We're bidding for the public health service's tender to equip its regional medical stores. They want low robots that drive under a shelving rack, lift it on a plate, carry it to the pickers and turn it to face them. Staff now walk all day to fetch stock, and the aisles are too tight for trucks. Plan on 1,000 robots a year. Every robot is accepted at full load, and the stores' own fitters look after it with hand tools.

The racks exist already, so they set the room. They're 1 m square on four corner legs, with 800 mm clear between the legs both ways and 330 mm clear underneath. A full rack is 600 kg, with its centre up to 0.8 m above the floor and up to 70 mm off the middle. Lift its feet at least 25 mm off a flat floor within 3 s, and turn it a quarter turn within 3 s. The robot must also be able to spin under a lifted rack while the rack stays still. Keep it under 170 kg, because some stores are on upper floors. Floors are dry indoor concrete with 5% ramps and 8 mm sills. We need 1.8 m/s empty and 0.8 m/s loaded, 8 hours on a charge at 150 W average, and full again in an hour and a half. There are code marks on the floor and under the middle of each rack; park within 15 mm of them. ISO 3691-4 applies, and people do step into the aisles. There must be a stop button at each end, and it has to take a 200 N shove.

We're a machine builder and assemble by hand. The foundry we use can set no more than twelve chills in a mould.

## Design

## What the rack leaves me

The rack gives 330 mm of height and 800 mm of width. Spinning beneath it is the tighter limit in plan: the legs' inner corners stand 400 × √2 = 566 mm from the middle. I choose a body about 950 long, 650 wide and 300 high with the plate down. Its bowed ends sweep a radius of 496 mm.

Load cases:

- **Lifting:** rack plus lifted parts, (600 + 37) × 9.81 = 6.2 kN.
- **Driving:** about 750 kg in all, up a 5% ramp, with stops at 1.2 m/s².
- **Uneven load:** 70 mm off centre and 0.8 m up.

## Keeping the drive wheels on the floor

Two drive wheels at mid-length let the robot spin on the spot, and four casters carry the ends. A rigid frame fails at the foot of a ramp: with the front casters 320 mm up a 5% slope, the middle hangs 8 mm above the floor.

| Question | Option | Outcome |
|---|---|---|
| Uneven floor | Rigid frame | Drive wheels hang 8 mm clear |
| | Sprung drive wheels | Loaded grip needs 1,415 N / 0.6 = 2.36 kN of spring force; the empty robot weighs only 1.3 to 1.5 kN and would rise off its casters |
| | **Hinged chassis** | Wheel load grows with the payload |
| Lift | Scissor, 400 mm arms folded to 10° | 6.2 / tan 10° = 35 kN of push |
| | Four screws | Must be kept in step, and an overrun drives them into their ends |
| | **Four bell cranks, one crank** | The dead centres end the stroke |
| Turning | Central spindle | Blocks the view of the rack's code |
| | **Slewing ring** | Leaves the middle open |

The hinge lies 55 mm behind the axle on two 20 mm pins. It swings 4° up and 4.5° down between steel stops; a 5% ramp is 2.9°. A spring draws the tail up with 318 N, which presses the drive wheels down when the robot is empty.

## Standing the lift on both halves

If the lift stood on the front frame alone, a load 70 mm behind the axle would tip that frame back onto the hinge stop. So the lift's cradle pivots on the front frame, 190 mm ahead of the axle, and rests on the rear frame through two swing links leaning 20°. The links carry 5.9 × 190 / 366 = 3.1 kN of a centred payload vertically.

With the robot's own weight, I estimate 2.8 kN on the drive wheels, 2.4 on the front casters and 2.2 on the rear ones.

## Sixty millimetres from half a turn

Each 60 mm arm swings 30° either side of level: 2 × 60 × sin 30° = 60 mm. Rollers on the arms run in tracks under the lift frame, and tie links keep the front and rear arms parallel. Four 20 mm posts guide the frame. The right-hand bearings float sideways, so the two rows cannot bind.

The crank's throw is 31 mm, so each dead centre squeezes soft stop pads by about 1 mm. The reducer's output flange drives it through a round dowel and a diamond pin. Two round pins would fight over the tolerance of their spacing.

| Axis | Needs | Has |
|---|---|---|
| Each wheel, steady on ramp | (368 N slope + 147 N rolling) × 0.1 / 2 = 26 N m | 2.39 × 15 × 0.92 = 33 N m |
| Each wheel, starting at 1.2 m/s² on ramp | 1,415 N × 0.1 / 2 = 71 N m | 97 N m peak ahead; held to 70 astern, so it starts a little more gently there |
| Lift | 6.2 kN | 260 N m × 0.9 / 0.0313 m = 7.5 kN |
| Lift brake | 6.2 kN | 3.2 × 160 / 0.0313 = 16 kN; the reducer's 260 N m governs at 8.3 kN |
| Plate | 100 kg m² × 1.57 rad/s² = 157 N m, plus friction | 1.27 × 200 × 0.85 = 215 N m |

The wheel reducers' own output bearings carry the wheels. The lift reducer is ordered with taper roller bearings for its overhung crank. A 20 mm bulkhead backs the side plate that holds it.

## Pieces, and what their processes ask

| Family | Material | Process and shape |
|---|---|---|
| Main and rear frames | A356 | Sand cast with 1.5° draft; cores form the caster pods; seats milled |
| Drive brackets, supports, swing links, bulkhead | 6061 | Milled from plate |
| Tie bar | 6061 | Sawn, ends tapped |
| Side plates, rails, tie links, connecting rod | S355 | Laser cut, then bored |
| Lift arms | 42CrMo4 | Forged with 5° draft, alike on both sides, so one arm serves left and right |
| Crank | 42CrMo4 | Milled, hardened, ground |
| Cross shafts; pins | C45; 16MnCr5 | Turned and ground; pins case-hardened |
| Tracks | 450 HB wear steel | Laser cut and milled |
| Lift frame, top plate | 6061 | Milled, the plate after laser cutting; it is 12 mm, and 8 mm at its rim |
| Wheel hubs, treads | A356, polyurethane rubber | Gravity die cast; tread moulded on |
| Covers, panels; lenses | ABS; PC | Injection moulded, 3 mm cover walls |
| Trays, strap, guard | Galvanised steel, 5052 | Laser cut and folded |

The rear frame has fourteen mounting pads for electric units, more than the twelve chills the foundry can set. I keep the pads to 12 mm across so they freeze early, and lead low ribs to them to feed metal.

Motors, reducers, slewing ring, casters, battery, drives, sensors and safety controller are bought.

## Power, stops and cables

A 51.2 V, 24 Ah pack sits over the rear casters. Stop buttons and bumpers reach a safety controller on two channels each, with no processor in the path. A bumper cuts torque at once; a button has the motors brake first, at 1.5 m/s² empty and 1.2 under a rack.

Cables cross the hinge and the lift in free loops, and bend at 3.5 diameters between ties. The loops' own bends must be set, and their flexing life checked with the cables' maker, before release. Twelve saddles keep them out of the linkage. Each cover's leads end in one junction, so a cover comes off with one plug.

## Building and servicing it

1. Fit the casters, pin the frames together, and bolt in the drive modules and drives.
2. Build the lift whole on a bench. Its guides hang on their posts while they are screwed fast, so they line themselves up.
3. Lower the lift in, screw down its supports and pin the swing links.
4. Add the slewing ring, trays, battery, looms, wheels, covers and plate.

A wheel comes off from outside with hex keys. The battery and fuses need the top plate and rear cover off, because there is no hatch.

## Check against the brief

| Target | Verdict |
|---|---|
| 330 mm under the rack | Met: 300 mm on the flat; about 321 at the plate's rear end with the tail on its upper stop |
| 800 mm between legs; spin beneath | Met: 650 mm wide over the wheel arches; 496 mm radius against 566. The plate turns endlessly about the robot's spin axis, so it can counter-turn; how still the rack stays is to be tested |
| Feet 25 mm clear on the flat, in 3 s | Time met: 2 s at 30 mm/s. Height to be tested: 360 − 330 = 30 mm with the plate level, but with an off-centre load a tilt of 0.4° lowers a corner foot by 5 mm. That leaves just 25 before the tyres sink, so the mat must grow thicker by whatever the test shows missing. Clearance at a ramp's foot is to be tested too |
| Quarter turn in 3 s | Met by calculation: about 2 s |
| 600 kg, 70 mm off centre, 0.8 m up | To be tested: braking at 1.5 m/s² on ramps would set a limit of about 80 mm, 5 mm short of 70 + 15 for parking error. Loaded stops at 1.2 m/s² gain 0.64 × 0.3 / 9.81 = 20 mm, with the load's centre 0.64 m above the cradle's pivot, so I estimate 100 mm against 85, but they take 0.4 m from 1 m/s. The test is at 85 mm ahead and behind, in uphill starts and on the spring brakes too |
| 170 kg | Met: 149 kg specified, by my sum of the parts; weigh the first one. The larger pack and the safety-rated scanners must share the other 21 kg |
| 1.8 and 0.8 m/s | Met: 3,000 rpm / 15 on 200 mm wheels gives 2.1 m/s, held to 2 empty and 1 loaded |
| 5% ramp | To be tested loaded: 1.7 kN of grip at 0.6 friction against 1.4 kN; dust could use that up |
| 8 mm sills | To be tested empty: I estimate 485 N of grip, and 380 N asked even by a 10 mm sill. **Missed loaded from standstill**: the front casters ask 0.83 × 2.4 = 2.0 kN and the rear ones 1.8, against 1.7, so it must arrive rolling, which is to be tested too. If it is stopped against a sill, the controller backs it off at 0.3 m/s for a fresh run. Should it fail rolling too, the casters need larger wheels |
| 8 h at 150 W | Met only with a new pack run flat: 1,229 Wh / 150 W = 8.2 h. **Missed** once it has lost 29 / 1,229 = 2.4% to ageing. The pack must grow by what its maker's ageing figures show, and its bay with it, since the strap all but touches the deck; 30 Ah is the most that 20 A can fill in 1.5 h |
| Charge in 1.5 h | Not shown: 24 Ah / 20 A = 1.2 h leaves 0.3 h for the current's taper near full, which is to be tested. 30 Ah would leave none, so a pack that size needs a charger and contacts for more than 20 A |
| Park within 15 mm | To be tested |
| ISO 3691-4 with people in the aisles | **Missed**: the scanner is not safety-rated and the bumper is 15 mm deep, while stopping takes 1.3 m from 2 m/s and, with the softer loaded stops, about 0.4 m from 1 m/s. Working speeds need a closed zone until safety-rated scanners guard both ends, with stop fields as wide as the rack and longer than these distances plus reaction time, and round its corners' sweep while it is turned; they need more room and money |
| 200 N on a stop button | There is a button at each end. To be tested; I estimate 34 MPa in the front panel against a yield of about 42 |
| Hand-tool service | Met, though slow for battery and fuses. Worn bushes, rod bearings and pressed pins would need a press, so arms, crank, connecting rod, lift supports and links are stocked with theirs pressed in, and each store gets a screw puller for the other bushes. I estimate 10 kN for the tightest; the puller's M12 screw gives 40 N m / (0.2 × 0.012 m) = 17 kN |
| Twelve chills | To be tested: I estimate 11 in the main frame and 7 in the rear one |
| 1,000 a year, each accepted at full load | Not shown: the hours of hand assembly and of a 600 kg test on every robot still need adding up, and benches planned to suit |

The model that follows has neither the safety-rated scanners nor the larger pack, and both hold up its release.

design.py (build123d, millimetres) builds the pieces and their assembly, and ends with product, the parts list, where each made piece names the folder of its shop programs. Its other words: bodies: what moves as one, the first standing still; joins: how the copies of a body hold; joints: a tree, each at 0 in the pose drawn; stops: copies that meet at the end of a range; loops: pins that close a linkage; couples: gears, screws, belts and cables; rolls: how it runs on the floor; springs: their two ends; cables: drawn only; order: each copy with the way it comes from, and how far; show: about six seconds of the product at work; along: threaded on before the wire is fixed; carries: the load of its use; yearly: how many are made in a year; spec: the ratings, loads, sizes and flows of such a product; turn: leaves its place by turning; drives: what moves each axis; tools: tool points with their payload; unit: two parts of one bought reducer or screw. Part 1 of 4:

FILE: design.py
"""Under-ride warehouse robot, 600 kg class: two drive wheels, a hinged chassis, and a plate that lifts and turns."""

import math
import re
from functools import cache

from build123d import *

# The front is toward -x. Pieces of the rear end are built nose toward -x too, and placed half a turn round.

SIDES = (-1, 1)
CUT, KEEP = Mode.SUBTRACT, Mode.INTERSECT
PITCH = {3: 0.5, 4: 0.7, 5: 0.8, 6: 1, 8: 1.25, 10: 1.5}  # ISO 261 coarse threads
CLEAR = {3: 3.4, 4: 4.5, 5: 5.5, 6: 6.6, 8: 9, 10: 11}  # ISO 273 medium
LEAD = 0.5  # lead-in chamfer


def polar(r, angle):
    return r * math.cos(math.radians(angle)), r * math.sin(math.radians(angle))


def ring_of(d, count, start=0):
    return [polar(d / 2, start + 360 * k / count) for k in range(count)]


def corners(dx, dy, x=0, y=0):
    return [(x + i * dx / 2, y + j * dy / 2) for i in SIDES for j in SIDES]


def both(x, y):
    return [(x, -y), (x, y)]


def slope(angle):
    return math.tan(math.radians(angle))


# Skin
NOSE, TAIL, HALF_W = 452, 466, 308  # end and side walls, at the belt line
FLAT, BOW, CORNER = 65, 330, 55  # half the flat of an end, its bow, its corners
LEAN, WALL = 1, 3
GROUND, BELT, HUMP = 25, 55, 273
FRONT_DECK, REAR_DECK, DECK_CHAMFER = 221, 238, 6
HUMP_DIAGONAL, HUMP_EDGE, HUMP_BLEND = 407, 3, 3  # x + y of the slanted faces at the belt line
HUMP_FRONT, HUMP_REAR = 285, 300
SEAM, SEAM_EDGE, TONGUE, TONGUE_SINK = 19, 2, 12, 10  # at the hinge's upper stop the seam is still 4 wide
ARCH_IN, ARCH_OUT, ARCH_PROUD, ARCH_ROUND = 107, 124, 17, 15
OPENING_R, OPENING_FRONT, OPENING_REAR, OPENING_EAR = 219, (222, 158), (170, 164), (280, 52)
CUP_D, CUP_DEPTH = 20, 9
SHORT_POST, LONG_POST = 85, 100  # the covers' standoffs
HUMP_POST = HUMP - CUP_DEPTH - WALL - SHORT_POST
FRONT_DECK_SCREW = (-340, 198)
FRONT_HUMP_SCREW, REAR_DECK_SCREW, REAR_HUMP_SCREW = (-50, 255), (320, 208), (118, 245)
SCANNER_X, SCANNER_WINDOW = -397, (-433, -345, 35)
PANEL_FOOT, PANEL_HEAD, PANEL_ROUND = 272, 260, 28  # half widths below and above
FRONT_PANEL_TOP, NOTCH_TOP, NOTCH_FOOT, NOTCH_Z = 199, 114, 63, 152
REAR_PANEL_TOP = 214
PANEL_GAP, PANEL_FLANGE, FLANGE_T = 0.3, 7, 2.5
TABS, TAB_DROP, TAB_T = [(150, 27, 10), (235, 68, 26)], 13, 2.4  # the panel's screws: y, depth behind the nose, length of the gussets
# A dish: y, z, rim diameter, floor diameter, floor behind the nose, hole
FRONT_DISHES = {"stop": (-199, 147, 88, 50, 52, 22.3), "power": (-123, 146, 55, 26, 20, 19.2), "reset": (126, 146, 48, 26, 20, 19.2),
                "mode": (200, 146, 38, 25, 41, 19.2), "left eye": (-244, 108, 25, 19, 70, 12.2), "right eye": (244, 108, 25, 19, 70, 12.2)}
REAR_DISHES = {"stop": (-228, 150, 66, 50, 66, 22.3), "main": (228, 150, 66, 50, 66, 22.3),
               "release": (-105, 100, 34, 27, 14, 19.2), "socket": (105, 100, 25, 19, 14, 8.2)}
RECESS, RECESS_Z = (82, 25), 103.5
SCREEN_WINDOW, SCREEN_Z, SCREEN_HOLES, SCREEN_BACK = (98, 56), 168, (132, 52), 14
LENS, LENS_Y, LENS_Z, LENS_FLANGE, LENS_BOSSES, LENS_DEPTH = (78, 18, 5), 203, 79, (100, 26), 88, 17
TRIM_T, TRIM_GAP, TRIM_BEVEL, BEVEL_END, PEG_D, PEG_Z = 2.5, 0.1, 15, 280, 5, 130
FRONT_TRIM, REAR_TRIM = (316, 208), (374, 226)  # far end and top of the side panels
TRIM_KNEE, TRIM_FALL = 95, 11  # where a rear side panel's top edge begins to fall toward the arch, and its angle
PEG_X = (-290, -170)
BUMPER_W, BUMPER_H, BUMPER_END = 15, 12, -160
BUMPER_CAP, BUMPER_SLEEVE, BUMPER_PROUD = -205, (-153, -137), 1.2  # x where its end caps begin, y of the sleeve on its joint
FLARE_X, FLARE_PROUD = (-145, -92, -80), 11  # the chassis band swells out under each leg of a wheel arch

# Wheels and drives
WHEEL_D, WHEEL_W, HUB_D = 200, 50, 172
AXLE_Z = WHEEL_D / 2
HUB_BORE, HUB_WEB, HUB_BACK, HUB_W, HUB_PAD = 154, (9, 21), 140, 46, 66
CAP_PHASE, CAP_T, CAP_DOME, CAP_HOLLOW, CAP_RISE = -7, 2.5, 140, 124, 2
CAP_SCREWS = ring_of(144, 8, CAP_PHASE)
BRACKET_Y, BRACKET_T, BRACKET_FOOT, BRACKET_TOP, BRACKET_HALF = 240, 30, 36, HUMP_POST, 64
BRACKET_EAR, EAR_Z, EAR_SCREW, EAR_DOWEL, BRACKET_POCKET = 96, (52, 74), 86, 74, (122, 10)
REDUCER_PILOT, REDUCER_HOLES, REDUCER_OUT, REDUCER_LONG = 90, ring_of(109, 8, 22.5), 32, 68
OUTPUT_HOLES, OUTPUT_SPIGOT = ring_of(50, 6), 30
WHEEL_RATIO, LIFT_RATIO, TURN_RATIO = 15, 160, 20
# A servo: flange, pilot, bolt circle, screw, shaft, shaft length, stator, brake, encoder
SERVO_750, SERVO_400 = (80, 70, 90, 6, 19, 35, 88, 24, 18), (60, 50, 70, 5, 14, 30, 80, 24, 18)

# Frames
FLOOR, RIM, LIP, DRAFT, STOCK = 32, 7, 6, 1.5, 2.5
MAIN_END, REAR_START, WELL_X, WELL_Y = 96, 102, 100, 270
CASTER_X, CASTER_Y, CASTER_H, CASTER_TRAIL, CASTER_WHEEL, CASTER_HOLES = 320, 150, 110, 26, 70, corners(61, 86)
POD_TOP, POD_IN, POD_OUT, POD_PAD = 122, 143, 158, 130
HINGE_X, HINGE_Y, HINGE_Z, LUG_R = 55, 213, 52, 20
HINGE_UP, BUFFER_UP, HINGE_DOWN = 4, 3.4, 4.5  # the tail follows the foot of a 5% ramp and a 10 mm sill without meeting its buffer or its stops
FORK_W, FORK_SLOT, TONGUE_W, PIVOT_D, PIVOT_BUSH = 50, 24, 20, 20, 23
FORK_TOP, FORK_LONG, FOOT_SLOT, SLOT_FLOOR, HUMP_BOSS = 101, 64, (-41, 26), 57, HUMP_POST - LONG_POST
BEAM_TOP, RIB_TOP, RIB_T = 50, 48, 8
CROSS_X, CROSS_WALL, GUSSET, SIDE_BEAM = -85, (13, 70), (32, 80), (16, 78)  # thickness and top of the walls on either side of the hinge, of the cross beam's ends, and of the beams under the lift's supports
PAD_TOP, PAD_D = 42, 16
UNIT_PAD_D, FEED_TOP = 12, FLOOR + 4  # the electric units' pads are slim, so that they freeze early; low ribs feed the rear ones
SADDLE_TOP, BEAM_SADDLES, POD_SADDLES = 82, [(CROSS_X, y) for y in (-205, -150, 0, 150, 205)], both(-366, 140)
EYE_HOLE, EYE_BOSS, EYE_TOP, EYE_PLATE, EYE_SCREWS = 112, 144, 44, 138, ring_of(128, 4, 45)
LIMIT_X, LIMIT_BOSS, LIMIT_Z, LIMIT_T, LIMIT_ROWS, TOWER_R = 145, 62, 100, 12, [(82, 45), (55, 68)], 13
LIMIT_SCREWS = [p for row in LIMIT_ROWS for p in both(*row)]
LIMIT_POST, LIMIT_NECK, LIMIT_STUD, LIMIT_WASHER, BUFFER = 24, 16, 20, (34, 3), (36, 56, 10)
STOP_WASHER, STOP_THREAD = (24, 2), 18
FRONT_AMPS, REAR_AMPS, AMP_HOLES = both(-178, 263), both(180, 110), [(-54, 0), (54, 0)]
CONVERTER_AT, CONTACTOR_AT, FUSES_AT = (205, 270), (156, -273), (256, -270)
CONVERTER_HOLES, CONTACTOR_HOLES, FUSES_HOLES = [(-50, 0), (50, 0)], [(-28, 0), (28, 0)], [(-48, 0), (48, 0)]
SAFETY_AT, PRECHARGE_AT, CHOPPER_AT = (-370, 0), (286, 0), (372, 0)  # these three lie across the robot
SAFETY_HOLES, PRECHARGE_HOLES, CHOPPER_HOLES = both(0, 55), both(0, 38), both(0, 60)
STRAP_AT, BUMPER_LEAD = (-275, 0), (4, 34.5)

# Lift
STROKE, ARM, LEVER, PLATE_T, SIDE_T = 60, 60, 45, 12, 11  # SIDE_T is left of a side plate under its milled seats
ARM_SWING = math.degrees(math.asin(STROKE / 2 / ARM))
FRONT_SHAFT, SHAFT_SPAN, SHAFT_Z, SHAFT_D, SHAFT_BUSH = -130, 300, 206, 30, 34
REAR_SHAFT = FRONT_SHAFT + SHAFT_SPAN
PIVOT_X, PIVOT_Z = -190, 190  # the cradle rocks about this axis, so far ahead that a load which is braked hard still bears on the tail
SWING_L, SWING_LEAN, SWING_R = 135, 20, 23  # the swing links stand on the rear frame close to its casters, so that a load does not fold the chassis
FOOT_X, FOOT_Z = REAR_SHAFT + polar(SWING_L, SWING_LEAN)[1], SHAFT_Z - polar(SWING_L, SWING_LEAN)[0]
SIDE_Y, BUSH_FLANGE, SPACER_L, RAIL_SPACER, SPACER_PLAY, SPACER_D, SUPPORT_T = 105, 2, 17, 12, 0.6, 37, 20
ARM_T, ARM_HUB, ARM_WEB, FORGE_DRAFT, FORGE_STOCK = 24, 44, 18, 5, 1  # an arm's thickness at its eyes, at its hub, and between
HUB_Y = SIDE_Y + SIDE_T + BUSH_FLANGE + SPACER_L
ARM_Y = HUB_Y + (ARM_HUB - ARM_T) / 2
RAIL_Y, RAIL_W = HUB_Y + ARM_HUB + RAIL_SPACER, 32
SUPPORT_Y = RAIL_Y + PLATE_T + BUSH_FLANGE
FOOT_Y = SUPPORT_Y + SUPPORT_T / 2
HUB_R, EYE_R, PIN_D, PIN_BUSH, COLLAR, LINK_W = 26, 15, 15, 17, 2.5, 18
KEY, KEY_SEAT, KEY_ROOM = (8, 7, 40), 4, 3.3  # DIN 6885, 8 x 7
SUPPORT_FOOT, SUPPORT_EAR, SUPPORT_SCREW, SUPPORT_DOWEL, SUPPORT_THREAD = 50, 16, 40, 15, 22
ROLLER_D, ROLLER_W = 35, 19
ROLLER_X, ROLLER_Z = -polar(ARM, ARM_SWING)[0], SHAFT_Z - STROKE / 2
TRACK_Y = ARM_Y - COLLAR - ROLLER_W / 2
TRACK_X, TRACK_LIP, TRACK_PLAY, TRACK_SCREWS, TRACK_DOWEL, TRACK_THREAD = (-76, -26), 11, 0.25, (-67, -35), -51, 16
GEAR_X, GEAR_Z, THROW, ROD_L = -180, 96, 31, 110  # the dead centres end the stroke: there the crank squeezes the stop pads by 1 mm, and it can turn right round
ROD_EYE, ROD_BACK, ROD_BEARING = 19, 3, 26  # the rod's back is hollowed to 3 from its axis, where the tie link's eye comes by; spherical plain bearings GE 15
ROD_SEAT = ROD_BEARING - 0.03  # their outer rings are pressed in
CRANK_R, CRANK_T, CRANK_HOLES, CRANK_SPIGOT = 37, ARM_T + 3, ring_of(52, 6)[1:], 20
CRANK_HEAD, CRANK_DOWELS, CRANK_DOWEL, DOWEL_SEAT = (14, 11), ring_of(52, 2, 90), (8, 24), 12
DOWEL_PRESS, DOWEL_SLIP = CRANK_DOWEL[0] - 0.01, CRANK_DOWEL[0] + 0.04  # pins of 8 m6 are pressed into the crank, and slide into holes of 8 D7 in the reducer's flange
DOWEL_SINK, DOWEL_VENT, CRANK_BORE = 13, 5, CRANK_SPIGOT + 0.3
DIAMOND_D, DIAMOND_NOSE, DIAMOND_LAND, DIAMOND_FLANK = CRANK_DOWEL[0] - 0.02, 12, 2.5, 30  # the diamond pin's nose is 8 g6
GEAR_PILOT, GEAR_HOLES, GEAR_OUT, GEAR_LONG, GEAR_SEAT = 100, ring_of(130, 4, 45), ARM_Y + ARM_T - CRANK_T - SIDE_Y, 140, 116
SIDE_Z, BAR_X, BAR_Z, BAR_SECTION, BAR_SCREWS, BUSH_SEAT, GUIDE_SEAT = (152, 235), 99, 188, (20, 60), 40, 43, 55
BULKHEAD_X, BULKHEAD_T, BULKHEAD_Z, BULKHEAD_KNEE = -111, 20, (42, 186), (-65, 95)  # its foot and top beside the reducer, and y where its slant begins and ends
BULKHEAD_SCREWS, BULKHEAD_DOWELS, BULKHEAD_WINDOW = {-1: (52, 92, 137, 177), 1: (161, 177)}, (72, 157), (48, 20, 42, 160)  # heights of the screws on each side; the cables' window: size and place
SWITCH_HOLES, SENSE_GAP = [(139, 160), (139, 195)], 1  # the foot of a track passes them 12.5 mm from each end of the stroke
PLATE_SADDLE, BRACKET_SADDLES = (0, 175), [(-28, 167), (28, 167)]
POST_X, POST_D, GUIDE_H, GUIDE_HOLES, GUIDE_CENTRE, GUIDE_LEDGE, GUIDE_FLOAT, STOP_PAD, PAD_T = 62, 20, 50, (40, 40), 21, 14, 1, 30, 6
POST_Y = SIDE_Y + SIDE_T + GUIDE_CENTRE
LIFT_Z, LIFT_T, POST_SINK, POST_SEAT = 238, 20, 14, POST_D - 0.05
GUIDE_Z = LIFT_Z - PAD_T - GUIDE_H / 2
POST_FOOT = GUIDE_Z - GUIDE_H / 2 - STROKE - PAD_T
LIFT_DISC, LIFT_X, LIFT_Y, LIFT_EAR = 344, (-210, 152), 147, (254, 36)
ZERO_SWITCH = (-182, 0)  # it senses the outer ring's eight screw holes; the encoder tells them apart

# Turntable
TOP, TOP_L, TOP_W, TOP_BOW, TOP_CORNER, TOP_EDGE, MAT_T = 300, 880, 574, 535, 80, 8, 2
TOP_T, TOP_CORE, TOP_RIM, TOP_REBATE = 12, 390, 25, 232  # it is thicker underneath but at its rim and round the liner
TOP_HOLE, TOP_SCREWS, MAT_HOLE = 220, ring_of(364, 8), 38
RATING_X, RATING_WINDOW = 311, (70, 104, 8)
MODULE, RING_TEETH, PINION_TEETH = 2, 200, 20
PINION_X = MODULE * (RING_TEETH + PINION_TEETH) / 2
RING_H, RING_STEP, RING_BORE, RING_RACE, RING_SCREWS = 26, 4, 288, 336, ring_of(310, 8)
RING_SINK, RING_PILOT, RING_SEAT = 2, RING_BORE - 0.06, LIFT_DISC + 2
PINION_HUB, PINION_FACE, PINION_BORE, BACKLASH, PINION_Z = (32, 7), 18, 16, 0.2, 259
TURN_PILOT, TURN_HOLES, TURN_LONG, TURN_RECESS = 50, ring_of(70, 4, 45), 76, (62, 10)
GUARD_Z, GUARD_LEG, GUARD_SCREWS = (243, 284), 53, [(y, LIFT_Z + 15) for y in (-14, 14)]
WELL_D, WELL_LEDGE, WELL_THROAT, WELL_SCREWS = 216, 5, 184, ring_of(200, 4, -16)
LINER_D, LINER_BORE, LINER_LIP, LINER_H, LINER_SPIGOT = 226, 218, (206, 4), 31, 6
CAMERA_BODY, CAMERA_SCREWS, SHEET = 44, ring_of(94, 4), 2

# Trays and electrics
TRAY_X, TRAY_HALF, TRAY_NOSE, TRAY_LIP, TRAY_SCREW = (-352, -244), 212, (-440, 50), 14, (-262, 150)
BOARD, BOARD_AT, BOARD_HOLES, BOARD_T, BOARD_LIFT = (96, 150), (-300, -108), corners(86, 140) + [(-31, 9), (31, 9)], 1.6, 8
COMPUTER_AT, COMPUTER_HOLES = (-300, 112), corners(76, 140)
SPEAKER_AT, SPEAKER_HOLES, SPEAKER_MOUTH = (-300, 2), [(-31, 0), (31, 0)], 40
SCANNER_Z, SCANNER_HOLES, STAND, STAND_SCREWS = 196, both(0, 20), (56, 64, 50), both(0, 42)
SENSOR_SCREWS, CONTACT_SCREWS = both(-432, 30), both(446, 30)
BATTERY_X, BATTERY_HALF, BATTERY_H, STRAP_W, STRAP_FOOT = (264, 426), 190, 106, 40, 220
FOAM, FOAM_GAP = (36, 10, 3), 2
LED_BOARD, LED_PLUG = (98, 22), (24, 5)
BOARD_PLUGS = {"supply": (14, 68), "front shell": (-41, 38), "safety": (-41, -30), "bus": (14, -68), "battery": (-22, -68),
               "computer": (41, 52), "lift low": (41, 34), "lift high": (41, 21), "zero": (41, 8), "rear shell": (41, -32)}
FRONT_JUNCTION, REAR_JUNCTION = (-388, -92), (262, 260)
SADDLE_WINDOW, SADDLE_FLOOR, SADDLE_WALL, SADDLE_LOOP, SADDLE_FOOT = (16, 24), 5, 1.5, (8, 14), 2
BEND = 3.5  # a cable's bends, in its diameters


# ---------------------------------------------------------------- features used by many pieces

def rod(d, z0, z1, at=((0, 0),), mode=Mode.ADD, plane=Plane.XY):
    with Locations(*[plane.location * Pos(x, y, (z0 + z1) / 2) for x, y in at]):
        Cylinder(d / 2, abs(z1 - z0), mode=mode)


def block(x0, x1, y0, y1, z0, z1, mode=Mode.ADD):
    with Locations(((x0 + x1) / 2, (y0 + y1) / 2, (z0 + z1) / 2)):
        Box(abs(x1 - x0), abs(y1 - y0), abs(z1 - z0), mode=mode)


def disc(d, at=((0, 0),)):
    with BuildSketch() as sketch:
        with Locations(*at):
            Circle(d / 2)
    return sketch.sketch


def patch(x0, x1, y0, y1, r=0):
    with BuildSketch() as sketch:
        with Locations(((x0 + x1) / 2, (y0 + y1) / 2)):
            RectangleRounded(abs(x1 - x0), abs(y1 - y0), r) if r else Rectangle(abs(x1 - x0), abs(y1 - y0))
    return sketch.sketch


def square(w, h, r=0, x=0, y=0):
    return patch(x - w / 2, x + w / 2, y - h / 2, y + h / 2, r)


def outline(points):
    """A closed outline through (x, y) or (x, y, corner radius)."""
    if sum(a[0] * b[1] - a[1] * b[0] for a, b in zip(points, points[1:] + points[:1])) < 0:
        points = points[::-1]
    with BuildSketch() as sketch:
        Polygon(*[p[:2] for p in points], align=None)
        for x, y, r in [p for p in points if len(p) > 2 and p[2]]:
            fillet(sketch.vertices().sort_by_distance((x, y, 0))[0], r)
    return sketch.sketch


def prism(sketch, z0, z1, mode=Mode.ADD, taper=0, plane=Plane.XY):
    """Extrudes a sketch from z0 to z1 of a plane, narrowing by taper on the way."""
    body = extrude(sketch, abs(z1 - z0), taper=taper, mode=Mode.PRIVATE)
    if z1 < z0:
        body = body.mirror(Plane.XY)
    add(plane.offset(z0).location * body, mode=mode)


def turned(profile, mode=Mode.ADD, plane=Plane.XY):
    """Revolves (radius, z) or (radius, z, corner radius) about a plane's z."""
    revolve(plane.location * (Plane.XZ * outline(profile)), Axis(plane.origin, plane.z_dir), mode=mode)


def tap_drill(d):
    return round(d - PITCH[d] + 0.01, 1)


def tapped(d, depth, top, at, way=-1, plane=Plane.XY):
    """Blind threads from the face at top, with three pitches of drilled hole beyond."""
    rod(d, top, top + way * depth, at, CUT, plane)
    rod(tap_drill(d), top, top + way * (depth + 3 * PITCH[d]), at, CUT, plane)


def bored(d, z0, z1, at=((0, 0),)):
    """A through seat with a lead-in at its upper mouth."""
    for x, y in at:
        turned([(0, z0), (d / 2, z0), (d / 2, z1 - LEAD), (d / 2 + LEAD, z1), (0, z1)], CUT, Plane((x, y, 0)))


def shifted(points, by):
    return [(x + by[0], y + by[1]) for x, y in points]


def rounds(circles):
    """The outline wrapped round circles (x, y, r), given anticlockwise."""
    ways = []
    for (x0, y0, r0), (x1, y1, r1) in zip(circles, circles[1:] + circles[:1]):
        ways.append(math.degrees(math.atan2(y1 - y0, x1 - x0) - math.acos((r0 - r1) / math.hypot(x1 - x0, y1 - y0))))
    with BuildSketch() as sketch:
        with BuildLine():
            for k, (x, y, r) in enumerate(circles):
                nx, ny, nr = circles[(k + 1) % len(circles)]
                CenterArc((x, y), r, ways[k - 1], (ways[k] - ways[k - 1]) % 360)
                Line(*shifted([polar(r, ways[k])], (x, y)), *shifted([polar(nr, ways[k])], (nx, ny)))
        make_face()
    return sketch.sketch


ALONG_X = Plane((0, 0, 0), x_dir=(0, 1, 0), z_dir=(1, 0, 0))  # sketches in y, z
ALONG_Y = Plane.XZ  # sketches in x, z; its z is -y


# ---------------------------------------------------------------- skin

def plan(nose, inset, back):
    """One half of the body seen from above, open toward +x."""
    angle = math.degrees(math.asin((HALF_W - CORNER - FLAT) / (BOW - CORNER)))
    dx, dy = polar(BOW - inset, angle)
    flat, bow = (inset - nose, FLAT), (BOW - nose - dx, FLAT + dy)
    side = (BOW - nose - polar(BOW - CORNER, angle)[0], HALF_W - inset)
    far, near = [[(x, s * y) for x, y in (flat, bow, side)] for s in (1, -1)]
    with BuildSketch() as sketch:
        with BuildLine():
            Polyline(near[2], (back, -side[1]), (back, side[1]), far[2])
            RadiusArc(far[2], far[1], inset - CORNER)
            RadiusArc(far[1], far[0], inset - BOW)
            Line(far[0], near[0])
            RadiusArc(near[0], near[1], inset - BOW)
            RadiusArc(near[1], near[2], inset - CORNER)
        make_face()
    return sketch.sketch


@cache
def skin(nose, inset=0, z0=GROUND, z1=HUMP, back=130):
    """The solid inside the leaning walls, inset from their outer face."""
    with BuildPart() as part:
        prism(plan(nose, inset + (z0 - BELT) * slope(LEAN), back), z0, z1, taper=LEAN)
    return part.part


def wall_plane(nose, y, z):
    """Tangent to the bowed end wall at y, z: x level, z outward."""
    angle = math.asin(max(abs(y) - FLAT, 0) / BOW)
    way = Vector(-math.cos(angle), math.copysign(math.sin(angle), y), 0)
    point = Vector(BOW - nose, math.copysign(min(FLAT, abs(y)), y), z) + way * (BOW - (z - BELT) * slope(LEAN))
    return Plane(point, x_dir=Vector(0, 0, 1).cross(way), z_dir=way + Vector(0, 0, slope(LEAN)))


def side_plane(side):
    """On the leaning side wall at the belt line, z outward."""
    return Plane((0, side * HALF_W, BELT), x_dir=(-side, 0, 0), z_dir=(0, side, slope(LEAN)))


@cache
def hump(reach, inset, z0):
    grow = inset + (z0 - BELT) * slope(LEAN)
    x, y, diagonal = reach - grow, HALF_W - grow, HUMP_DIAGONAL - grow * math.sqrt(2)
    half = [(-x, diagonal - x, 12), (y - diagonal, y, 8), (130, y)]
    with BuildPart() as part:
        prism(outline(half + [(p[0], -p[1], *p[2:]) for p in half[::-1]]), z0, HUMP - inset, taper=LEAN)
        if not inset:
            fillet([e for e in part.edges().group_by(Axis.Z)[-1] if e.center().X < 100], HUMP_EDGE)
    return part.part


def arch_outline(r):
    """Round above the axle; its legs run straight down, with the walls' lean"""
    (x, y), drop = polar(r, LEAN), AXLE_Z - BELT
    foot = x + (drop + y + 20) * slope(LEAN)
    with BuildSketch() as sketch:
        with BuildLine():
            ThreePointArc((x, drop + y), (0, drop + r), (-x, drop + y))
            Polyline((-x, drop + y), (-foot, -20), (foot, -20), (x, drop + y))
        make_face()
    return sketch.sketch


@cache
def arch(side, inset):
    plane = side_plane(side)
    with BuildPart() as part:
        prism(arch_outline(ARCH_OUT - inset), -15, ARCH_PROUD - inset, plane=plane)
        face = part.faces().sort_by(Axis(plane.origin, plane.z_dir))[-1]
        fillet(face.edges().sort_by(Axis.Z)[1:], ARCH_ROUND - inset)
    return part.part


def hump_foot(nose, deck, reach):
    """The blend from the hump's walls into the deck; it runs out at the deck's chamfer."""
    with BuildPart() as part:
        block(-600, 200, -400, 400, deck - 5, deck)
        add(hump(reach, 0, deck - 20))
        fillet([e for e in part.edges() if abs(e.center().Z - deck) < 0.01 and -400 < e.center().X < 100 and abs(e.center().Y) < HALF_W], HUMP_BLEND)
        add(skin(nose, DECK_CHAMFER + 1, deck - 1, deck + HUMP_BLEND + 1), mode=KEEP)
    return part.part


@cache
def cover_body(nose, deck, reach, inset):
    """Deck, hump and wheel arches as one solid."""
    with BuildPart() as part:
        add(skin(nose, inset, GROUND, deck - inset))
        chamfer([e for e in part.edges().group_by(Axis.Z)[-1] if e.center().X < 100], DECK_CHAMFER - 0.6 * inset)
        add(hump(reach, inset, deck - 20))
        if not inset:
            add(hump_foot(nose, deck, reach))
        for side in SIDES:
            add(arch(side, inset))
    return part.part


@cache
def tongue_body(inset):
    """The front cover's tongue lies under the seam, over the hump and down through both arches."""
    with BuildPart() as part:
        add(hump(HUMP_FRONT, TONGUE_SINK + inset, BELT))
        for side in SIDES:
            add(arch(side, TONGUE_SINK + inset))
    return part.part


def before_seam(x):
    """All above the belt line that lies ahead of x; the face at x leans for draft."""
    with BuildPart() as part:
        prism(outline([(-600, BELT), (x + (HUMP + 5 - BELT) * slope(0.6), BELT), (x, HUMP + 5), (-600, HUMP + 5)]), -400, 400, plane=ALONG_Y)
    return part.part


def panel_outline(top, notched, grow, foot):
    half = [(PANEL_FOOT + grow, foot), (PANEL_HEAD + grow, top + grow, PANEL_ROUND + grow)]
    if notched:
        half += [(NOTCH_TOP - 0.4 * grow, top + grow, 20 + grow), (NOTCH_FOOT - 0.4 * grow, NOTCH_Z + grow, 20 - grow)]
    return outline(half + [(-p[0], *p[1:]) for p in half[::-1]])


def wheel_opening(side, reach=ARCH_PROUD + 5):
    with BuildPart() as part:
        turned([(0, HALF_W), (ARCH_IN, HALF_W), (ARCH_IN + reach * slope(LEAN), HALF_W + reach), (0, HALF_W + reach)],
               plane=Plane((0, 0, AXLE_Z), z_dir=(0, side, 0)))
    return part.part


FRONT = dict(nose=NOSE, deck=FRONT_DECK, reach=HUMP_FRONT, top=FRONT_PANEL_TOP, cups=(FRONT_DECK_SCREW, FRONT_HUMP_SCREW), trim=FRONT_TRIM)
REAR = dict(nose=TAIL, deck=REAR_DECK, reach=HUMP_REAR, top=REAR_PANEL_TOP, cups=[(-x, y) for x, y in (REAR_DECK_SCREW, REAR_HUMP_SCREW)], trim=REAR_TRIM)


def panel_screws(end):
    return [(side * y, end["top"] - TAB_DROP, back, gusset) for y, back, gusset in TABS for side in SIDES]


def cover_plug(end):
    """A cover before it is hollowed: what its core and its plastic fill together."""
    with BuildPart() as part:
        add(cover_body(end["nose"], end["deck"], end["reach"], 0))
        add(before_seam(-SEAM / 2 - 0.5), mode=KEEP)
        fillet([e for e in part.faces().sort_by(Axis.X)[-1].edges() if e.center().Z > AXLE_Z + ARCH_IN + 1 or e.bounding_box().max.Z > AXLE_Z], SEAM_EDGE)
        if end is FRONT:
            add(tongue_body(0) & before_seam(SEAM / 2 + TONGUE) - before_seam(-30))
        for (x, y), top in zip(end["cups"], (end["deck"], HUMP)):
            prism(disc(CUP_D, both(x, y)), top + 0.1, top - CUP_DEPTH, CUT, taper=3)
    return part.part


def cover_moulding(end):
    nose, deck = end["nose"], end["deck"]
    with BuildPart() as room:
        add(cover_body(nose, deck, end["reach"], WALL))
        for (x, y), top in zip(end["cups"], (deck, HUMP)):
            prism(disc(CUP_D + 2 * WALL - 1, both(x, y)), top, top - CUP_DEPTH - WALL, CUT, taper=3)
        if end is FRONT:  # the step down to the tongue that closes the seam
            step = before_seam(60) - before_seam(-SEAM / 2 - 0.5 - WALL) - tongue_body(WALL)
            add(split(step, Plane.XY.offset(WHEEL_D), mode=Mode.PRIVATE), mode=CUT)
        for y, screw_z, back, gusset in panel_screws(end):  # slotted tabs, each with two gussets
            face = back - nose
            prism(patch(face - 0.3, face + TAB_T, y - 9, y + 9), deck, screw_z - 6, CUT, taper=0.6)
            for rib in (y - 7, y + 7):
                loft([Plane.XY.offset(z) * patch(face + 1, face + reach, rib - half, rib + half) for z, reach, half in ((deck, gusset, 0.9), (screw_z, 4, 0.55))], mode=CUT)
            prism(outline([(y - 2.4, screw_z - 7), (y + 2.4, screw_z - 7), (y + 2, screw_z + 2, 1.9), (y - 2, screw_z + 2, 1.9)]), face - 1, face + TAB_T + 1, plane=ALONG_X)
    with BuildPart() as part:
        add(cover_plug(end))
        add(room.part, mode=CUT)
        for side in SIDES:
            add(wheel_opening(side), mode=CUT)
        add(Part(extrude(ALONG_X.offset(-nose - 5) * panel_outline(end["top"], end is FRONT, 0, BELT - 1), 110, mode=Mode.PRIVATE).solids()) - room.part
            - skin(nose, WALL + 1), mode=CUT)
        rod(2 * OPENING_R, HUMP - 16, HUMP + 1, mode=CUT)
        for x, y in [OPENING_FRONT] if end is FRONT else [OPENING_REAR, OPENING_EAR]:
            prism(patch(-x, 60, -y, y, 20), HUMP - 16, HUMP + 1, CUT)
        if end is FRONT:
            x0, x1, y = SCANNER_WINDOW
            prism(patch(x0, x1, -y, y, 6), deck - WALL - 1, deck + 1, CUT)
        for (x, y), top in zip(end["cups"], (deck, HUMP)):
            rod(CLEAR[6], top - CUP_DEPTH - WALL - 1, top, both(x, y), CUT)
    return part.part


def cover(end):
    with BuildPart() as part:
        add(cover_moulding(end))
        rod(PEG_D + 0.2, -HALF_W - 5, HALF_W + 5, [(x, PEG_Z) for x in PEG_X], CUT, ALONG_Y)
    return part.part


def make_front_cover():
    return cover(FRONT)


def make_rear_cover():
    return cover(REAR)


def dish(nose, y, z, rim, floor, depth, grow):
    """The hollow round a button: from its flat floor out to a round rim on the bowed wall."""
    mouth = wall_plane(nose, y, z).offset(0.3 - 0.3 * grow)
    with BuildPart() as part:
        if rim - floor < 8:
            turned([(0, -nose), (rim / 2 + grow + 1.5, -nose), (floor / 2 + grow + 1.5, depth + grow - nose), (0, depth + grow - nose)], plane=ALONG_X.shift_origin((0, y, z)))
        else:
            mouth = Plane(mouth.origin, x_dir=-mouth.x_dir, z_dir=-mouth.z_dir)
            loft([ALONG_X.offset(depth + grow - nose) * (Pos(y, z) * disc(floor + 1.6 * grow)), mouth * disc(rim + 2.6 * grow)], ruled=True)
    return part.part


def panel_plug(end):
    nose, notched = end["nose"], end is FRONT
    with BuildPart() as part:
        prism(panel_outline(end["top"], notched, -PANEL_GAP, BELT), -nose - 5, 110 - nose, plane=ALONG_X)
        add(skin(nose), mode=KEEP)
        add(skin(nose, WALL + 0.1))
        for y, z, rim, floor, depth, hole in (FRONT_DISHES if notched else REAR_DISHES).values():
            add(dish(nose, y, z, rim, floor, depth, 0), mode=CUT)
    return part.part


def lens_window(nose, side):
    """From y to y across the lens, as it goes through the wall."""
    plane = wall_plane(nose, side * LENS_Y, LENS_Z)
    ys = [plane.from_local_coords((x * LENS[0] / 2, 0, z)).Y for x in SIDES for z in (-2, -6)]
    return patch(min(ys) - 0.2, max(ys) + 0.2, LENS_Z - LENS[1] / 2 - 0.3, LENS_Z + LENS[1] / 2 + 0.3, LENS[2] - 1)


def panel(end):
    nose, top, notched = end["nose"], end["top"], end is FRONT
    dishes = (FRONT_DISHES if notched else REAR_DISHES).values()
    with BuildPart() as reach:
        prism(panel_outline(top, notched, -PANEL_GAP, BELT), -nose - 5, 110 - nose, plane=ALONG_X)
        prism(panel_outline(top, notched, PANEL_FLANGE, BELT + LIP + 2), -nose - 5, 110 - nose, plane=ALONG_X)
    with BuildPart() as room:
        prism(panel_outline(top, notched, -WALL, BELT - 1), -nose - 5, 120 - nose, plane=ALONG_X)
        block(-nose - 5, 120 - nose, -HALF_W, HALF_W, BELT - 1, BELT + LIP + 2)
        add(skin(nose, WALL), mode=KEEP)
        add(skin(nose, WALL + 0.1 + FLANGE_T))
        for y, z, rim, floor, depth, hole in dishes:
            add(dish(nose, y, z, rim, floor, depth, WALL), mode=CUT)
        bosses = [screw[:3] for screw in panel_screws(end)]
        if not notched:
            bosses += [(y, z, SCREEN_BACK) for y, z in corners(*SCREEN_HOLES, 0, SCREEN_Z)]
        for y, z, back in bosses:
            prism(disc(7, [(y, z)]), back - nose - 27, back - nose, CUT, taper=0.6, plane=ALONG_X)
    with BuildPart() as part:
        add(panel_plug(end))
        add(reach.part, mode=KEEP)
        add(room.part, mode=CUT)
        for y, z, rim, floor, depth, hole in dishes:
            rod(hole, depth - nose - 1, depth - nose + WALL + 1, [(y, z)], CUT, ALONG_X)
        for y, z, back in bosses:
            prism(disc(2.4, [(y, z)]), back - nose + 0.5, wall_plane(nose, y, z).origin.X + WALL + 0.3, CUT, taper=0.6, plane=ALONG_X)
        windows = [square(*RECESS, 3, 0, RECESS_Z), *[lens_window(nose, side) for side in SIDES]]
        for window in windows + ([] if notched else [square(*SCREEN_WINDOW, 3, 0, SCREEN_Z)]):
            prism(window, -nose - 1, 60 - nose, CUT, plane=ALONG_X)
    return part.part


def make_front_panel():
    return panel(FRONT)


def make_rear_panel():
    return panel(REAR)


def side_panel(end, side):
    """A skin that lies on the side wall, from the wheel arch to the corner."""
    (far, top), nose, plane = end["trim"], end["nose"], side_plane(1)
    with BuildPart() as part:
        edge = [(-30, top - (TRIM_KNEE - 30) * slope(TRIM_FALL)), (-TRIM_KNEE, top)] if end is REAR else [(-30, top)]
        prism(outline([(-far, BELT + 0.5), (-30, BELT + 0.5), *edge, (-far, top, 3)]), -HALF_W - 10, -HALF_W + 40, plane=ALONG_Y)
        add(skin(nose, -TRIM_GAP - TRIM_T), mode=KEEP)
        add(skin(nose, -TRIM_GAP), mode=CUT)
        prism(arch_outline(ARCH_OUT + 0.5), -5, 10, CUT, plane=plane)
        if end is REAR:  # the bright facet along its upper edge
            knee = plane.location * Pos(TRIM_KNEE, top - BELT, TRIM_GAP + TRIM_T)
            for fall, reach in ((0, BEVEL_END - TRIM_KNEE), (TRIM_FALL, TRIM_BEVEL + 10)):
                facet = Plane(knee * Rot(0, 0, fall) * Pos(0, -TRIM_BEVEL) * Rot(-6, 0, 0))
                prism(outline([(-TRIM_KNEE, -1), (reach - TRIM_BEVEL, -1), (reach + 2, TRIM_BEVEL + 1), (-TRIM_KNEE, TRIM_BEVEL + 1)]), 0, 5, CUT, plane=facet)
        face = HALF_W - (PEG_Z - BELT) * slope(LEAN)
        rod(PEG_D, -face - 1, WALL - 0.2 - face, [(x, PEG_Z) for x in PEG_X], plane=ALONG_Y)
        if side < 0:
            mirror(about=Plane.XZ, mode=Mode.REPLACE)
    return part.part


def make_front_left_trim():
    return side_panel(FRONT, -1)


def make_front_right_trim():
    return side_panel(FRONT, 1)


def make_rear_left_trim():
    return side_panel(REAR, 1)


def make_rear_right_trim():
    return side_panel(REAR, -1)


def bowed(inset):
    with BuildPart() as part:
        rod(2 * (BOW - inset), -40, 40, [(0, -BOW)], plane=ALONG_Y)
    return part.part


def lens_plug():
    with BuildPart() as part:
        prism(square(*LENS), -10, 1, taper=1)
        add(bowed(0), mode=KEEP)
        add(bowed(WALL + 0.05))
    return part.part


def make_lens():
    """Its face follows the bow; the flange is bonded behind the panel, and the LED board stands on two bosses."""
    with BuildPart() as room:
        prism(square(LENS[0] - 4, LENS[1] - 4, LENS[2] - 2), -10, 1, taper=1)
        add(bowed(2), mode=KEEP)
        add(bowed(WALL + 2))
        prism(disc(7, [(s * LENS_BOSSES / 2, 0) for s in SIDES]), -7, -LENS_DEPTH, CUT, taper=1)
    with BuildPart() as part:
        prism(square(*LENS_FLANGE, 4), -20, 1)
        add(lens_plug(), mode=KEEP)
        add(room.part, mode=CUT)
        prism(disc(2.4, [(s * LENS_BOSSES / 2, 0) for s in SIDES]), -LENS_DEPTH, -LENS_DEPTH + 8.5, CUT, taper=0.6)
    return part.part


def bumper_band(proud):
    with BuildPart() as part:
        add(skin(NOSE, -BUMPER_W - proud, GROUND - proud, GROUND + BUMPER_H + proud))
        fillet([e for face in part.faces().filter_by(Plane.XY) for e in face.edges() if e.center().X < 100], 4 + proud)
    return part.part


def make_bumper():
    """Hollow switch profile, cut to length and bent round the frame's rim, with a cap on each end and a sleeve on its joint."""
    with BuildPart() as part:
        add(bumper_band(BUMPER_PROUD))
        prism(patch(BUMPER_CAP, 200, -400, 400) + patch(-600, -300, *BUMPER_SLEEVE), 0, BELT, KEEP)
        add(bumper_band(0))
        add(skin(NOSE, -0.05, GROUND - 2, BELT), mode=CUT)
        prism(outline([(BUMPER_END + 40, -290), (BUMPER_END - 40, -330), (200, -330), (200, 330), (BUMPER_END - 40, 330), (BUMPER_END + 40, 290)]), 0, BELT, CUT)
        add(skin(NOSE, 4 - BUMPER_W, GROUND + 4, GROUND + BUMPER_H - 4, BUMPER_END - 45) - skin(NOSE, -4, GROUND, BELT), mode=CUT)
    return part.part


def top_outline(width=TOP_W, inset=0):
    with BuildSketch() as sketch:
        Rectangle(2 * TOP_L, width)
        for side in SIDES:
            with Locations((side * (TOP_BOW - TOP_L / 2), 0)):
                Circle(TOP_BOW - inset, mode=KEEP)
        fillet([v for v in sketch.vertices() if abs(v.Y) > width / 2 - 1], TOP_CORNER - inset)
        Circle(TOP_HOLE / 2, mode=CUT)
    return sketch.sketch


def make_top_plate():
    with BuildPart() as part:
        prism(top_outline(), TOP_T - TOP_EDGE, TOP_T)
        prism(top_outline(TOP_CORE, TOP_RIM), 0, TOP_T - TOP_EDGE)
        rod(TOP_REBATE, 0, TOP_T - TOP_EDGE, mode=CUT)
        with Locations(*[(x, y, TOP_T) for x, y in TOP_SCREWS]):
            CounterSinkHole(CLEAR[10] / 2, 11.2, counter_sink_angle=90)  # ISO 10642 M10
    return part.part


def make_mat():
    with BuildPart() as part:
        prism(top_outline(), 0, MAT_T)
        rod(MAT_HOLE, 0, MAT_T, TOP_SCREWS, CUT)
        prism(square(*RATING_WINDOW, RATING_X), 0, MAT_T, CUT)
    return part.part



def upright(sketch, top, blend=3):
    """A cast boss or rib from the underside up to top, drafted, and blended into the floor; the sketch is its foot."""
    with BuildPart() as boss:
        prism(sketch, GROUND, top, taper=DRAFT)
        if blend:
            block(-600, 600, -400, 400, GROUND, FLOOR - 0.1)
            fillet([e for wire in boss.faces().filter_by(Plane.XY).group_by(Axis.Z)[1][0].inner_wires() for e in wire.edges()], blend)
            split(bisect_by=Plane.XY.offset(FLOOR - 0.05))
    add(boss.part)


def frame_tray(nose, end, well):
    """Floor, rim and the lip that locates the cover. The floor ends at x = end, and is narrower from x = well on."""
    narrow = [(-600, 400), (well, 400), (well, WELL_Y, 6), (end, WELL_Y, 6)] if end > well else [(-600, 400), (end, 400)]
    narrow += [(p[0], -p[1], *p[2:]) for p in narrow[::-1]]
    inner = [(p[0] - RIM, p[1] - math.copysign(RIM, p[1])) for p in narrow]
    with BuildPart() as part:
        add(skin(nose, 0, GROUND, BELT - 1))
        add(skin(nose, WALL + 1, BELT - 2, BELT + LIP) & extrude(patch(-600, well - 25, -400, 400), 100, taper=DRAFT, mode=Mode.PRIVATE))
        prism(outline(narrow), GROUND, BELT + LIP + 1, KEEP, taper=1)
        for side in SIDES:
            add(flare(side))
        add(drawn_pocket(nose, inner), mode=CUT)
    return part.part


def flare(side):
    (x0, x1, x2), root, tip = FLARE_X, HALF_W - RIM, HALF_W + FLARE_PROUD
    with BuildPart() as part:
        prism(outline([(x, side * y, r) for x, y, r in ((x0, root, 0), (x0, HALF_W, 0), (x1, tip, 20), (x2, tip, 3), (x2, root, 3))]), GROUND, BELT - 1, taper=1)
        rod(2 * ARCH_IN, -400, 400, [(0, AXLE_Z)], CUT, ALONG_Y)
    return part.part


def drawn_pocket(nose, inner):
    """The room inside the rim, which widens upward."""
    with BuildPart() as part:
        prism(plan(nose, RIM + 1.5, 130), BELT + LIP + 1, FLOOR, taper=DRAFT)
        prism(outline(inner), BELT + LIP + 1, FLOOR, KEEP, taper=DRAFT)
        fillet(part.edges().group_by(Axis.Z)[0], 4)
    return part.part


PODS = both(-CASTER_X, CASTER_Y)


def pod_room(x, y):
    """The hollow under a raised caster mount, which a core forms."""
    roof = CASTER_H - STOCK
    with BuildPart() as part:
        turned([(0, GROUND), (POD_IN / 2, GROUND), (POD_IN / 2 - (roof - GROUND) * slope(DRAFT), roof, 4), (0, roof)], plane=Plane((x, y, 0)))
    return part.part

def caster_seats():
    add([pod_room(x, y) for x, y in PODS], mode=CUT)
    rod(POD_PAD, CASTER_H - STOCK, CASTER_H, PODS, CUT)


def hinge_fork(side):
    """Two cheeks for the hinge's pin; as cast, the slot between them is narrower."""
    y, top, nose, half = side * HINGE_Y, HINGE_Z + LUG_R, HINGE_X - LUG_R, FORK_SLOT / 2 - STOCK
    with BuildPart() as cheeks:
        upright(patch(nose, MAIN_END - 2, y - FORK_W / 2 - 1, y + FORK_W / 2 + 1, 4), top, 0)
        prism(outline([(nose - 0.5, 0), (nose + 0.5, top + 0.01, LUG_R - 1), (200, top + 0.01), (200, 0)]), -400, 400, KEEP, plane=ALONG_Y)
    add(cheeks.part)
    prism(patch(HINGE_X - 45, HINGE_X + 60, y - half, y + half), top + 1, FLOOR, CUT, taper=1)


def foot_fork(side):
    """Two cheeks for a swing link's pin. Its axis lies above the frame's rim, so drill, reamer and pin come straight from the side."""
    y, half = side * FOOT_Y, FORK_SLOT / 2 - STOCK
    upright(square(FORK_LONG, FORK_W + 4, 4, -FOOT_X, y), FORK_TOP, 0)
    prism(patch(-FOOT_X - FOOT_SLOT[1] + 5, -FOOT_X - FOOT_SLOT[0] - 5, y - half, y + half, 6), FORK_TOP + 1, SLOT_FLOOR + STOCK, CUT, taper=1)


def tower(side):
    """The foot of one half of the limiter plate."""
    return rounds([(x, side * y, TOWER_R) for x, y in LIMIT_ROWS])


def caster_holes():
    return [p for centre in PODS for p in shifted(CASTER_HOLES, centre)]


FRONT_UNITS = [*[(AMP_HOLES, centre) for centre in FRONT_AMPS], (SAFETY_HOLES, SAFETY_AT)]
REAR_UNITS = [*[(AMP_HOLES, centre) for centre in REAR_AMPS], (CONVERTER_HOLES, CONVERTER_AT), (CONTACTOR_HOLES, CONTACTOR_AT), (FUSES_HOLES, FUSES_AT),
              (PRECHARGE_HOLES, PRECHARGE_AT), (CHOPPER_HOLES, CHOPPER_AT)]
FRONT_PADS = [p for holes, centre in FRONT_UNITS for p in shifted(holes, centre)]
REAR_PADS = [(-x, -y) for holes, centre in REAR_UNITS for x, y in shifted(holes, centre)]
SUPPORT_HOLES = corners(2 * SUPPORT_SCREW, 2 * FOOT_Y, PIVOT_X)
SUPPORT_DOWELS = corners(2 * SUPPORT_DOWEL, 2 * FOOT_Y, PIVOT_X)
BRACKET_HOLES, BRACKET_DOWELS = [corners(2 * x, 2 * BRACKET_Y + BRACKET_T) for x in (EAR_SCREW, EAR_DOWEL)]
HINGE_SETS = both(HINGE_X, HINGE_Y + (FORK_W + FORK_SLOT) / 4)
FOOT_SETS = both(-FOOT_X, FOOT_Y + (FORK_W + FORK_SLOT) / 4)
HINGE_SLOT_END, TONGUE_ROOT, EAR_SEAT = HINGE_X - LUG_R - 11, -1.5 - REAR_START, (BRACKET_HALF - 7, WELL_X + 9)


def main_casting(stock=0):
    with BuildPart() as part:
        add(frame_tray(NOSE, MAIN_END, -WELL_X))
        for side in SIDES:
            prism(patch(-WELL_X + 1, WELL_X, side * 230, side * 290), BELT + 5, FLOOR, CUT, taper=DRAFT)
            upright(patch(-CASTER_X + 20, CROSS_X, side * (FOOT_Y - SIDE_BEAM[0] / 2), side * (FOOT_Y + SIDE_BEAM[0] / 2), 3), SIDE_BEAM[1])
            upright(patch(CROSS_X, HINGE_X - 10, side * (HINGE_Y - 24), side * (HINGE_Y - 12), 3), BEAM_TOP + 2)
            upright(patch(CROSS_X - GUSSET[0] / 2, CROSS_X + GUSSET[0] / 2, side * (HINGE_Y - 26), side * (BRACKET_Y + 4), 4), GUSSET[1], 0)
            upright(patch(CROSS_X, LIMIT_ROWS[1][0], side * (EYE_BOSS / 2 + 1), side * (EYE_BOSS / 2 + 11), 3), BEAM_TOP + 4)
            upright(tower(side), LIMIT_Z + stock, 0)
            upright(square(2 * SUPPORT_FOOT + 8, SUPPORT_T + 5, 6, PIVOT_X, side * FOOT_Y), POD_TOP + stock)  # it also walls the crank off from the drive's cables
            for end in SIDES:
                upright(patch(end * (BRACKET_HALF + 2), WELL_X * end - 1 if end < 0 else MAIN_END - 1, side * (BRACKET_Y - 2), side * (WELL_Y - 1), 4), EAR_Z[0] + stock, 0)
            upright(patch(-NOSE + 25, -CASTER_X - 60, side * (CASTER_Y - 40), side * (CASTER_Y - 40 + RIB_T), 3), RIB_TOP)
            upright(patch(-CASTER_X - 4, -CASTER_X + 4, side * (CASTER_Y + 70), side * (HALF_W - 6), 3), RIB_TOP)
        upright(square(RIB_T + 2, 2 * FOOT_Y, 3, CROSS_X), BEAM_TOP + 20)  # the cross beam from wheel to wheel
        upright(patch(MAIN_END - 1 - CROSS_WALL[0], MAIN_END - 1, 20 - HINGE_Y, HINGE_Y - 20, 3), CROSS_WALL[1], 0)
        upright(patch(-CASTER_X - RIB_T / 2, -CASTER_X + RIB_T / 2, -CASTER_Y + 70, CASTER_Y - 70, 3), BEAM_TOP + 20)
        upright(disc(EYE_BOSS + 2), EYE_TOP + stock)
        upright(patch(EYE_HOLE / 2 + 2, MAIN_END - 5, -45, 45, 3), EYE_TOP - 1, 0)
        upright(disc(UNIT_PAD_D, FRONT_PADS), PAD_TOP + stock)
        upright(disc(PAD_D, BEAM_SADDLES), SADDLE_TOP + stock)
        upright(disc(PAD_D + 2, [STRAP_AT]), PAD_TOP)
        for side in SIDES:
            hinge_fork(side)
        upright(disc(POD_OUT, PODS), POD_TOP + stock)
        prism(disc(EYE_HOLE + 1), EYE_TOP + 5, GROUND - 1, CUT, taper=DRAFT)
    return part.part


def make_main_frame():
    with BuildPart() as part:
        add(main_casting())
        caster_seats()
        for side in SIDES:
            for end in SIDES:
                prism(patch(end * EAR_SEAT[0], end * EAR_SEAT[1], side * (BRACKET_Y - 2), side * (WELL_Y + 3), 9), EAR_Z[0], GUSSET[1] + 1, CUT)
            y = side * HINGE_Y
            prism(patch(HINGE_SLOT_END, MAIN_END + 20, y - FORK_SLOT / 2, y + FORK_SLOT / 2, 9), GROUND, HINGE_Z + LUG_R + 1, CUT)
        rod(PIVOT_D, -HINGE_Y - FORK_W / 2 - 2, -HINGE_Y + FORK_W / 2 + 2, [(HINGE_X, HINGE_Z)], CUT, ALONG_Y)
        rod(PIVOT_D, HINGE_Y - FORK_W / 2 - 2, HINGE_Y + FORK_W / 2 + 2, [(HINGE_X, HINGE_Z)], CUT, ALONG_Y)
        rod(6, HINGE_Z, HINGE_Z + LUG_R + 1, HINGE_SETS, CUT)
        rod(8, CASTER_H - 1, POD_TOP, caster_holes(), CUT)
        rod(6, CASTER_H - 1, POD_TOP, both(*FRONT_DECK_SCREW), CUT)
        rod(5, CASTER_H - 1, POD_TOP, both(*TRAY_SCREW), CUT)
        rod(4, CASTER_H - 1, POD_TOP, POD_SADDLES, CUT)
        tapped(10, SUPPORT_THREAD, POD_TOP, SUPPORT_HOLES)
        rod(6, POD_TOP - 11, POD_TOP, SUPPORT_DOWELS, CUT)
        rod(10, GROUND, EAR_Z[0], BRACKET_HOLES, CUT)
        rod(6, EAR_Z[0] - 11, EAR_Z[0], BRACKET_DOWELS, CUT)
        tapped(10, 26, LIMIT_Z, LIMIT_SCREWS)
        tapped(4, 10, EYE_TOP, EYE_SCREWS)
        tapped(4, 10, PAD_TOP, FRONT_PADS)
        tapped(4, 10, SADDLE_TOP, BEAM_SADDLES)
        rod(5, GROUND, PAD_TOP, [STRAP_AT], CUT)
        rod(BUMPER_LEAD[0], -NOSE - 1, -NOSE + RIM + 8, [(0, BUMPER_LEAD[1])], CUT, ALONG_X)
    return part.part


def feed_rib(x, y):
    """From a pad of the rear frame out to the rim, or along x to the rib between the pods or to the wall beside the hinge."""
    if abs(y) > FOOT_Y:
        return patch(x - RIB_T / 2, x + RIB_T / 2, y, math.copysign(HALF_W - 6, y), 3)
    wall = -CASTER_X if x < POD_OUT / 2 - CASTER_X else -REAR_START - RIM
    return patch(x, wall, y - RIB_T / 2, y + RIB_T / 2, 3)


def rear_casting(stock=0):
    with BuildPart() as part:
        add(frame_tray(TAIL, -REAR_START, -REAR_START))
        for side in SIDES:
            y, half = side * HINGE_Y, TONGUE_W / 2 + STOCK
            with BuildPart() as tongue:
                upright(patch(-FOOT_X + FORK_LONG / 2 - 6, LUG_R - HINGE_X, y - half, y + half, 3), HINGE_Z + LUG_R, 0)
                nose = LUG_R - HINGE_X - 1
                prism(outline([(nose + 0.5, 0), (nose - 0.5, HINGE_Z + LUG_R - 1, LUG_R - 2), (-FOOT_X, HINGE_Z + LUG_R - 1), (-FOOT_X, 0)]), -400, 400, KEEP, plane=ALONG_Y)
            add(tongue.part)
            upright(patch(-CASTER_X + 20, -FOOT_X - FOOT_SLOT[1] - 1, side * (FOOT_Y - 7), side * (FOOT_Y + 7), 3), HINGE_Z + LUG_R - 1)
            foot_fork(side)
            upright(patch(-TAIL + 25, -CASTER_X - 60, side * (CASTER_Y - 40), side * (CASTER_Y - 40 + RIB_T), 3), RIB_TOP)
            upright(patch(-CASTER_X - 4, -CASTER_X + 4, side * (CASTER_Y + 70), side * (HALF_W - 6), 3), RIB_TOP)
        upright(patch(-CASTER_X - RIB_T / 2, -CASTER_X + RIB_T / 2, -CASTER_Y + 70, CASTER_Y - 70, 3), BEAM_TOP + 20)
        upright(patch(-REAR_START - 1 - CROSS_WALL[0], -REAR_START - 1, -HINGE_Y, HINGE_Y, 3), CROSS_WALL[1], 0)
        upright(patch(-LIMIT_X, -REAR_START - 5, -12, 12, 3), CROSS_WALL[1] - 1, 0)
        upright(patch(-CASTER_X, -LIMIT_X, -RIB_T, RIB_T, 3), PAD_TOP - 2)
        upright(disc(UNIT_PAD_D, REAR_PADS), PAD_TOP + stock)
        for x, y in REAR_PADS:
            upright(feed_rib(x, y), FEED_TOP)
        upright(disc(PAD_D + 4, both(-REAR_HUMP_SCREW[0], REAR_HUMP_SCREW[1])), HUMP_BOSS + stock)
        upright(disc(LIMIT_BOSS, [(-LIMIT_X, 0)]), BUFFER_SEAT + stock)
        prism(disc(LIMIT_WASHER[0] + 2 * stock, [(-LIMIT_X, 0)]), BUFFER_SEAT, ANVIL_TOP + stock, taper=DRAFT * bool(stock))
        upright(disc(POD_OUT, PODS), POD_TOP + stock)
    return part.part


def make_rear_frame():
    with BuildPart() as part:
        add(rear_casting())
        caster_seats()
        for side in SIDES:
            y = side * FOOT_Y
            prism(patch(-FOOT_X - FOOT_SLOT[1], -FOOT_X - FOOT_SLOT[0], y - FORK_SLOT / 2, y + FORK_SLOT / 2, 9), SLOT_FLOOR, POD_TOP, CUT)
            for edge in SIDES:
                y = side * HINGE_Y + edge * TONGUE_W / 2
                prism(patch(TONGUE_ROOT, 0, y, y + edge * 18.1, 9), GROUND, HUMP_BOSS, CUT)
            rod(PIVOT_D, side * (FOOT_Y - FORK_W / 2 - 3), side * (FOOT_Y + FORK_W / 2 + 3), [(-FOOT_X, FOOT_Z)], CUT, ALONG_Y)
        rod(PIVOT_BUSH, -HALF_W, HALF_W, [(-HINGE_X, HINGE_Z)], CUT, ALONG_Y)
        rod(6, FOOT_Z, FORK_TOP, FOOT_SETS, CUT)
        rod(8, CASTER_H - 1, POD_TOP, caster_holes(), CUT)
        rod(6, CASTER_H - 1, POD_TOP, both(-REAR_DECK_SCREW[0], REAR_DECK_SCREW[1]), CUT)
        tapped(6, 14, HUMP_BOSS, both(-REAR_HUMP_SCREW[0], REAR_HUMP_SCREW[1]))
        tapped(10, LIMIT_STUD, ANVIL_TOP, [(-LIMIT_X, 0)])
        tapped(4, 10, PAD_TOP, REAR_PADS)
        rod(BUMPER_LEAD[0], -TAIL - 1, -TAIL + RIM + 8, [(0, BUMPER_LEAD[1])], CUT, ALONG_X)
    return part.part


PIVOT_JOURNAL = PIVOT_D - 0.03


def pivot_profile():
    r, half = PIVOT_JOURNAL / 2, FORK_W / 2
    groove = (FORK_W + FORK_SLOT) / 4
    return [(0, -half), (r - 1, -half), (r, 1 - half), (r, groove - 4.5), (r - 1.5, groove - 3), (r - 1.5, groove + 3), (r, groove + 4.5), (r, half - 1), (r - 1, half), (0, half)]


def make_pivot_pin():
    """A set screw in the groove keeps it."""
    with BuildPart() as part:
        turned(pivot_profile())
    return part.part


def stop_height(face, radius, angle):
    """The height on the rear frame at which an edge so far behind the post meets a face of the limiter plate after turning by angle."""
    c, s = polar(1, angle)
    return round(HINGE_Z + (face - HINGE_Z - (LIMIT_X + radius - HINGE_X) * s) / c, 2)


LIMIT_SLOT, LIMIT_EDGE, LIMIT_TIP = (LIMIT_NECK + 11, LIMIT_NECK + 1), 8.5, 33  # the post's shoulder bears beside the slot, so far from the axis
LIMIT_SEAT = stop_height(LIMIT_Z, LIMIT_WASHER[0] / 2, HINGE_UP)  # the steel washer under the post is the upper stop; the buffer round it is squeezed 1.2 by then
ANVIL_TOP, BUFFER_SEAT = LIMIT_SEAT - LIMIT_WASHER[1], stop_height(LIMIT_Z, BUFFER[1] / 2, BUFFER_UP) - BUFFER[2]
POST_SHOULDER = stop_height(LIMIT_Z + LIMIT_T, LIMIT_EDGE, -HINGE_DOWN) - LIMIT_SEAT
SPRING, SPRING_L, POST_AF, POST_THREAD = (36, 4), 56, 22, 30
POST_END = LIMIT_Z + LIMIT_T + SPRING_L - LIMIT_SEAT
POST_FLATS = (POST_END - 30, POST_END - 15)
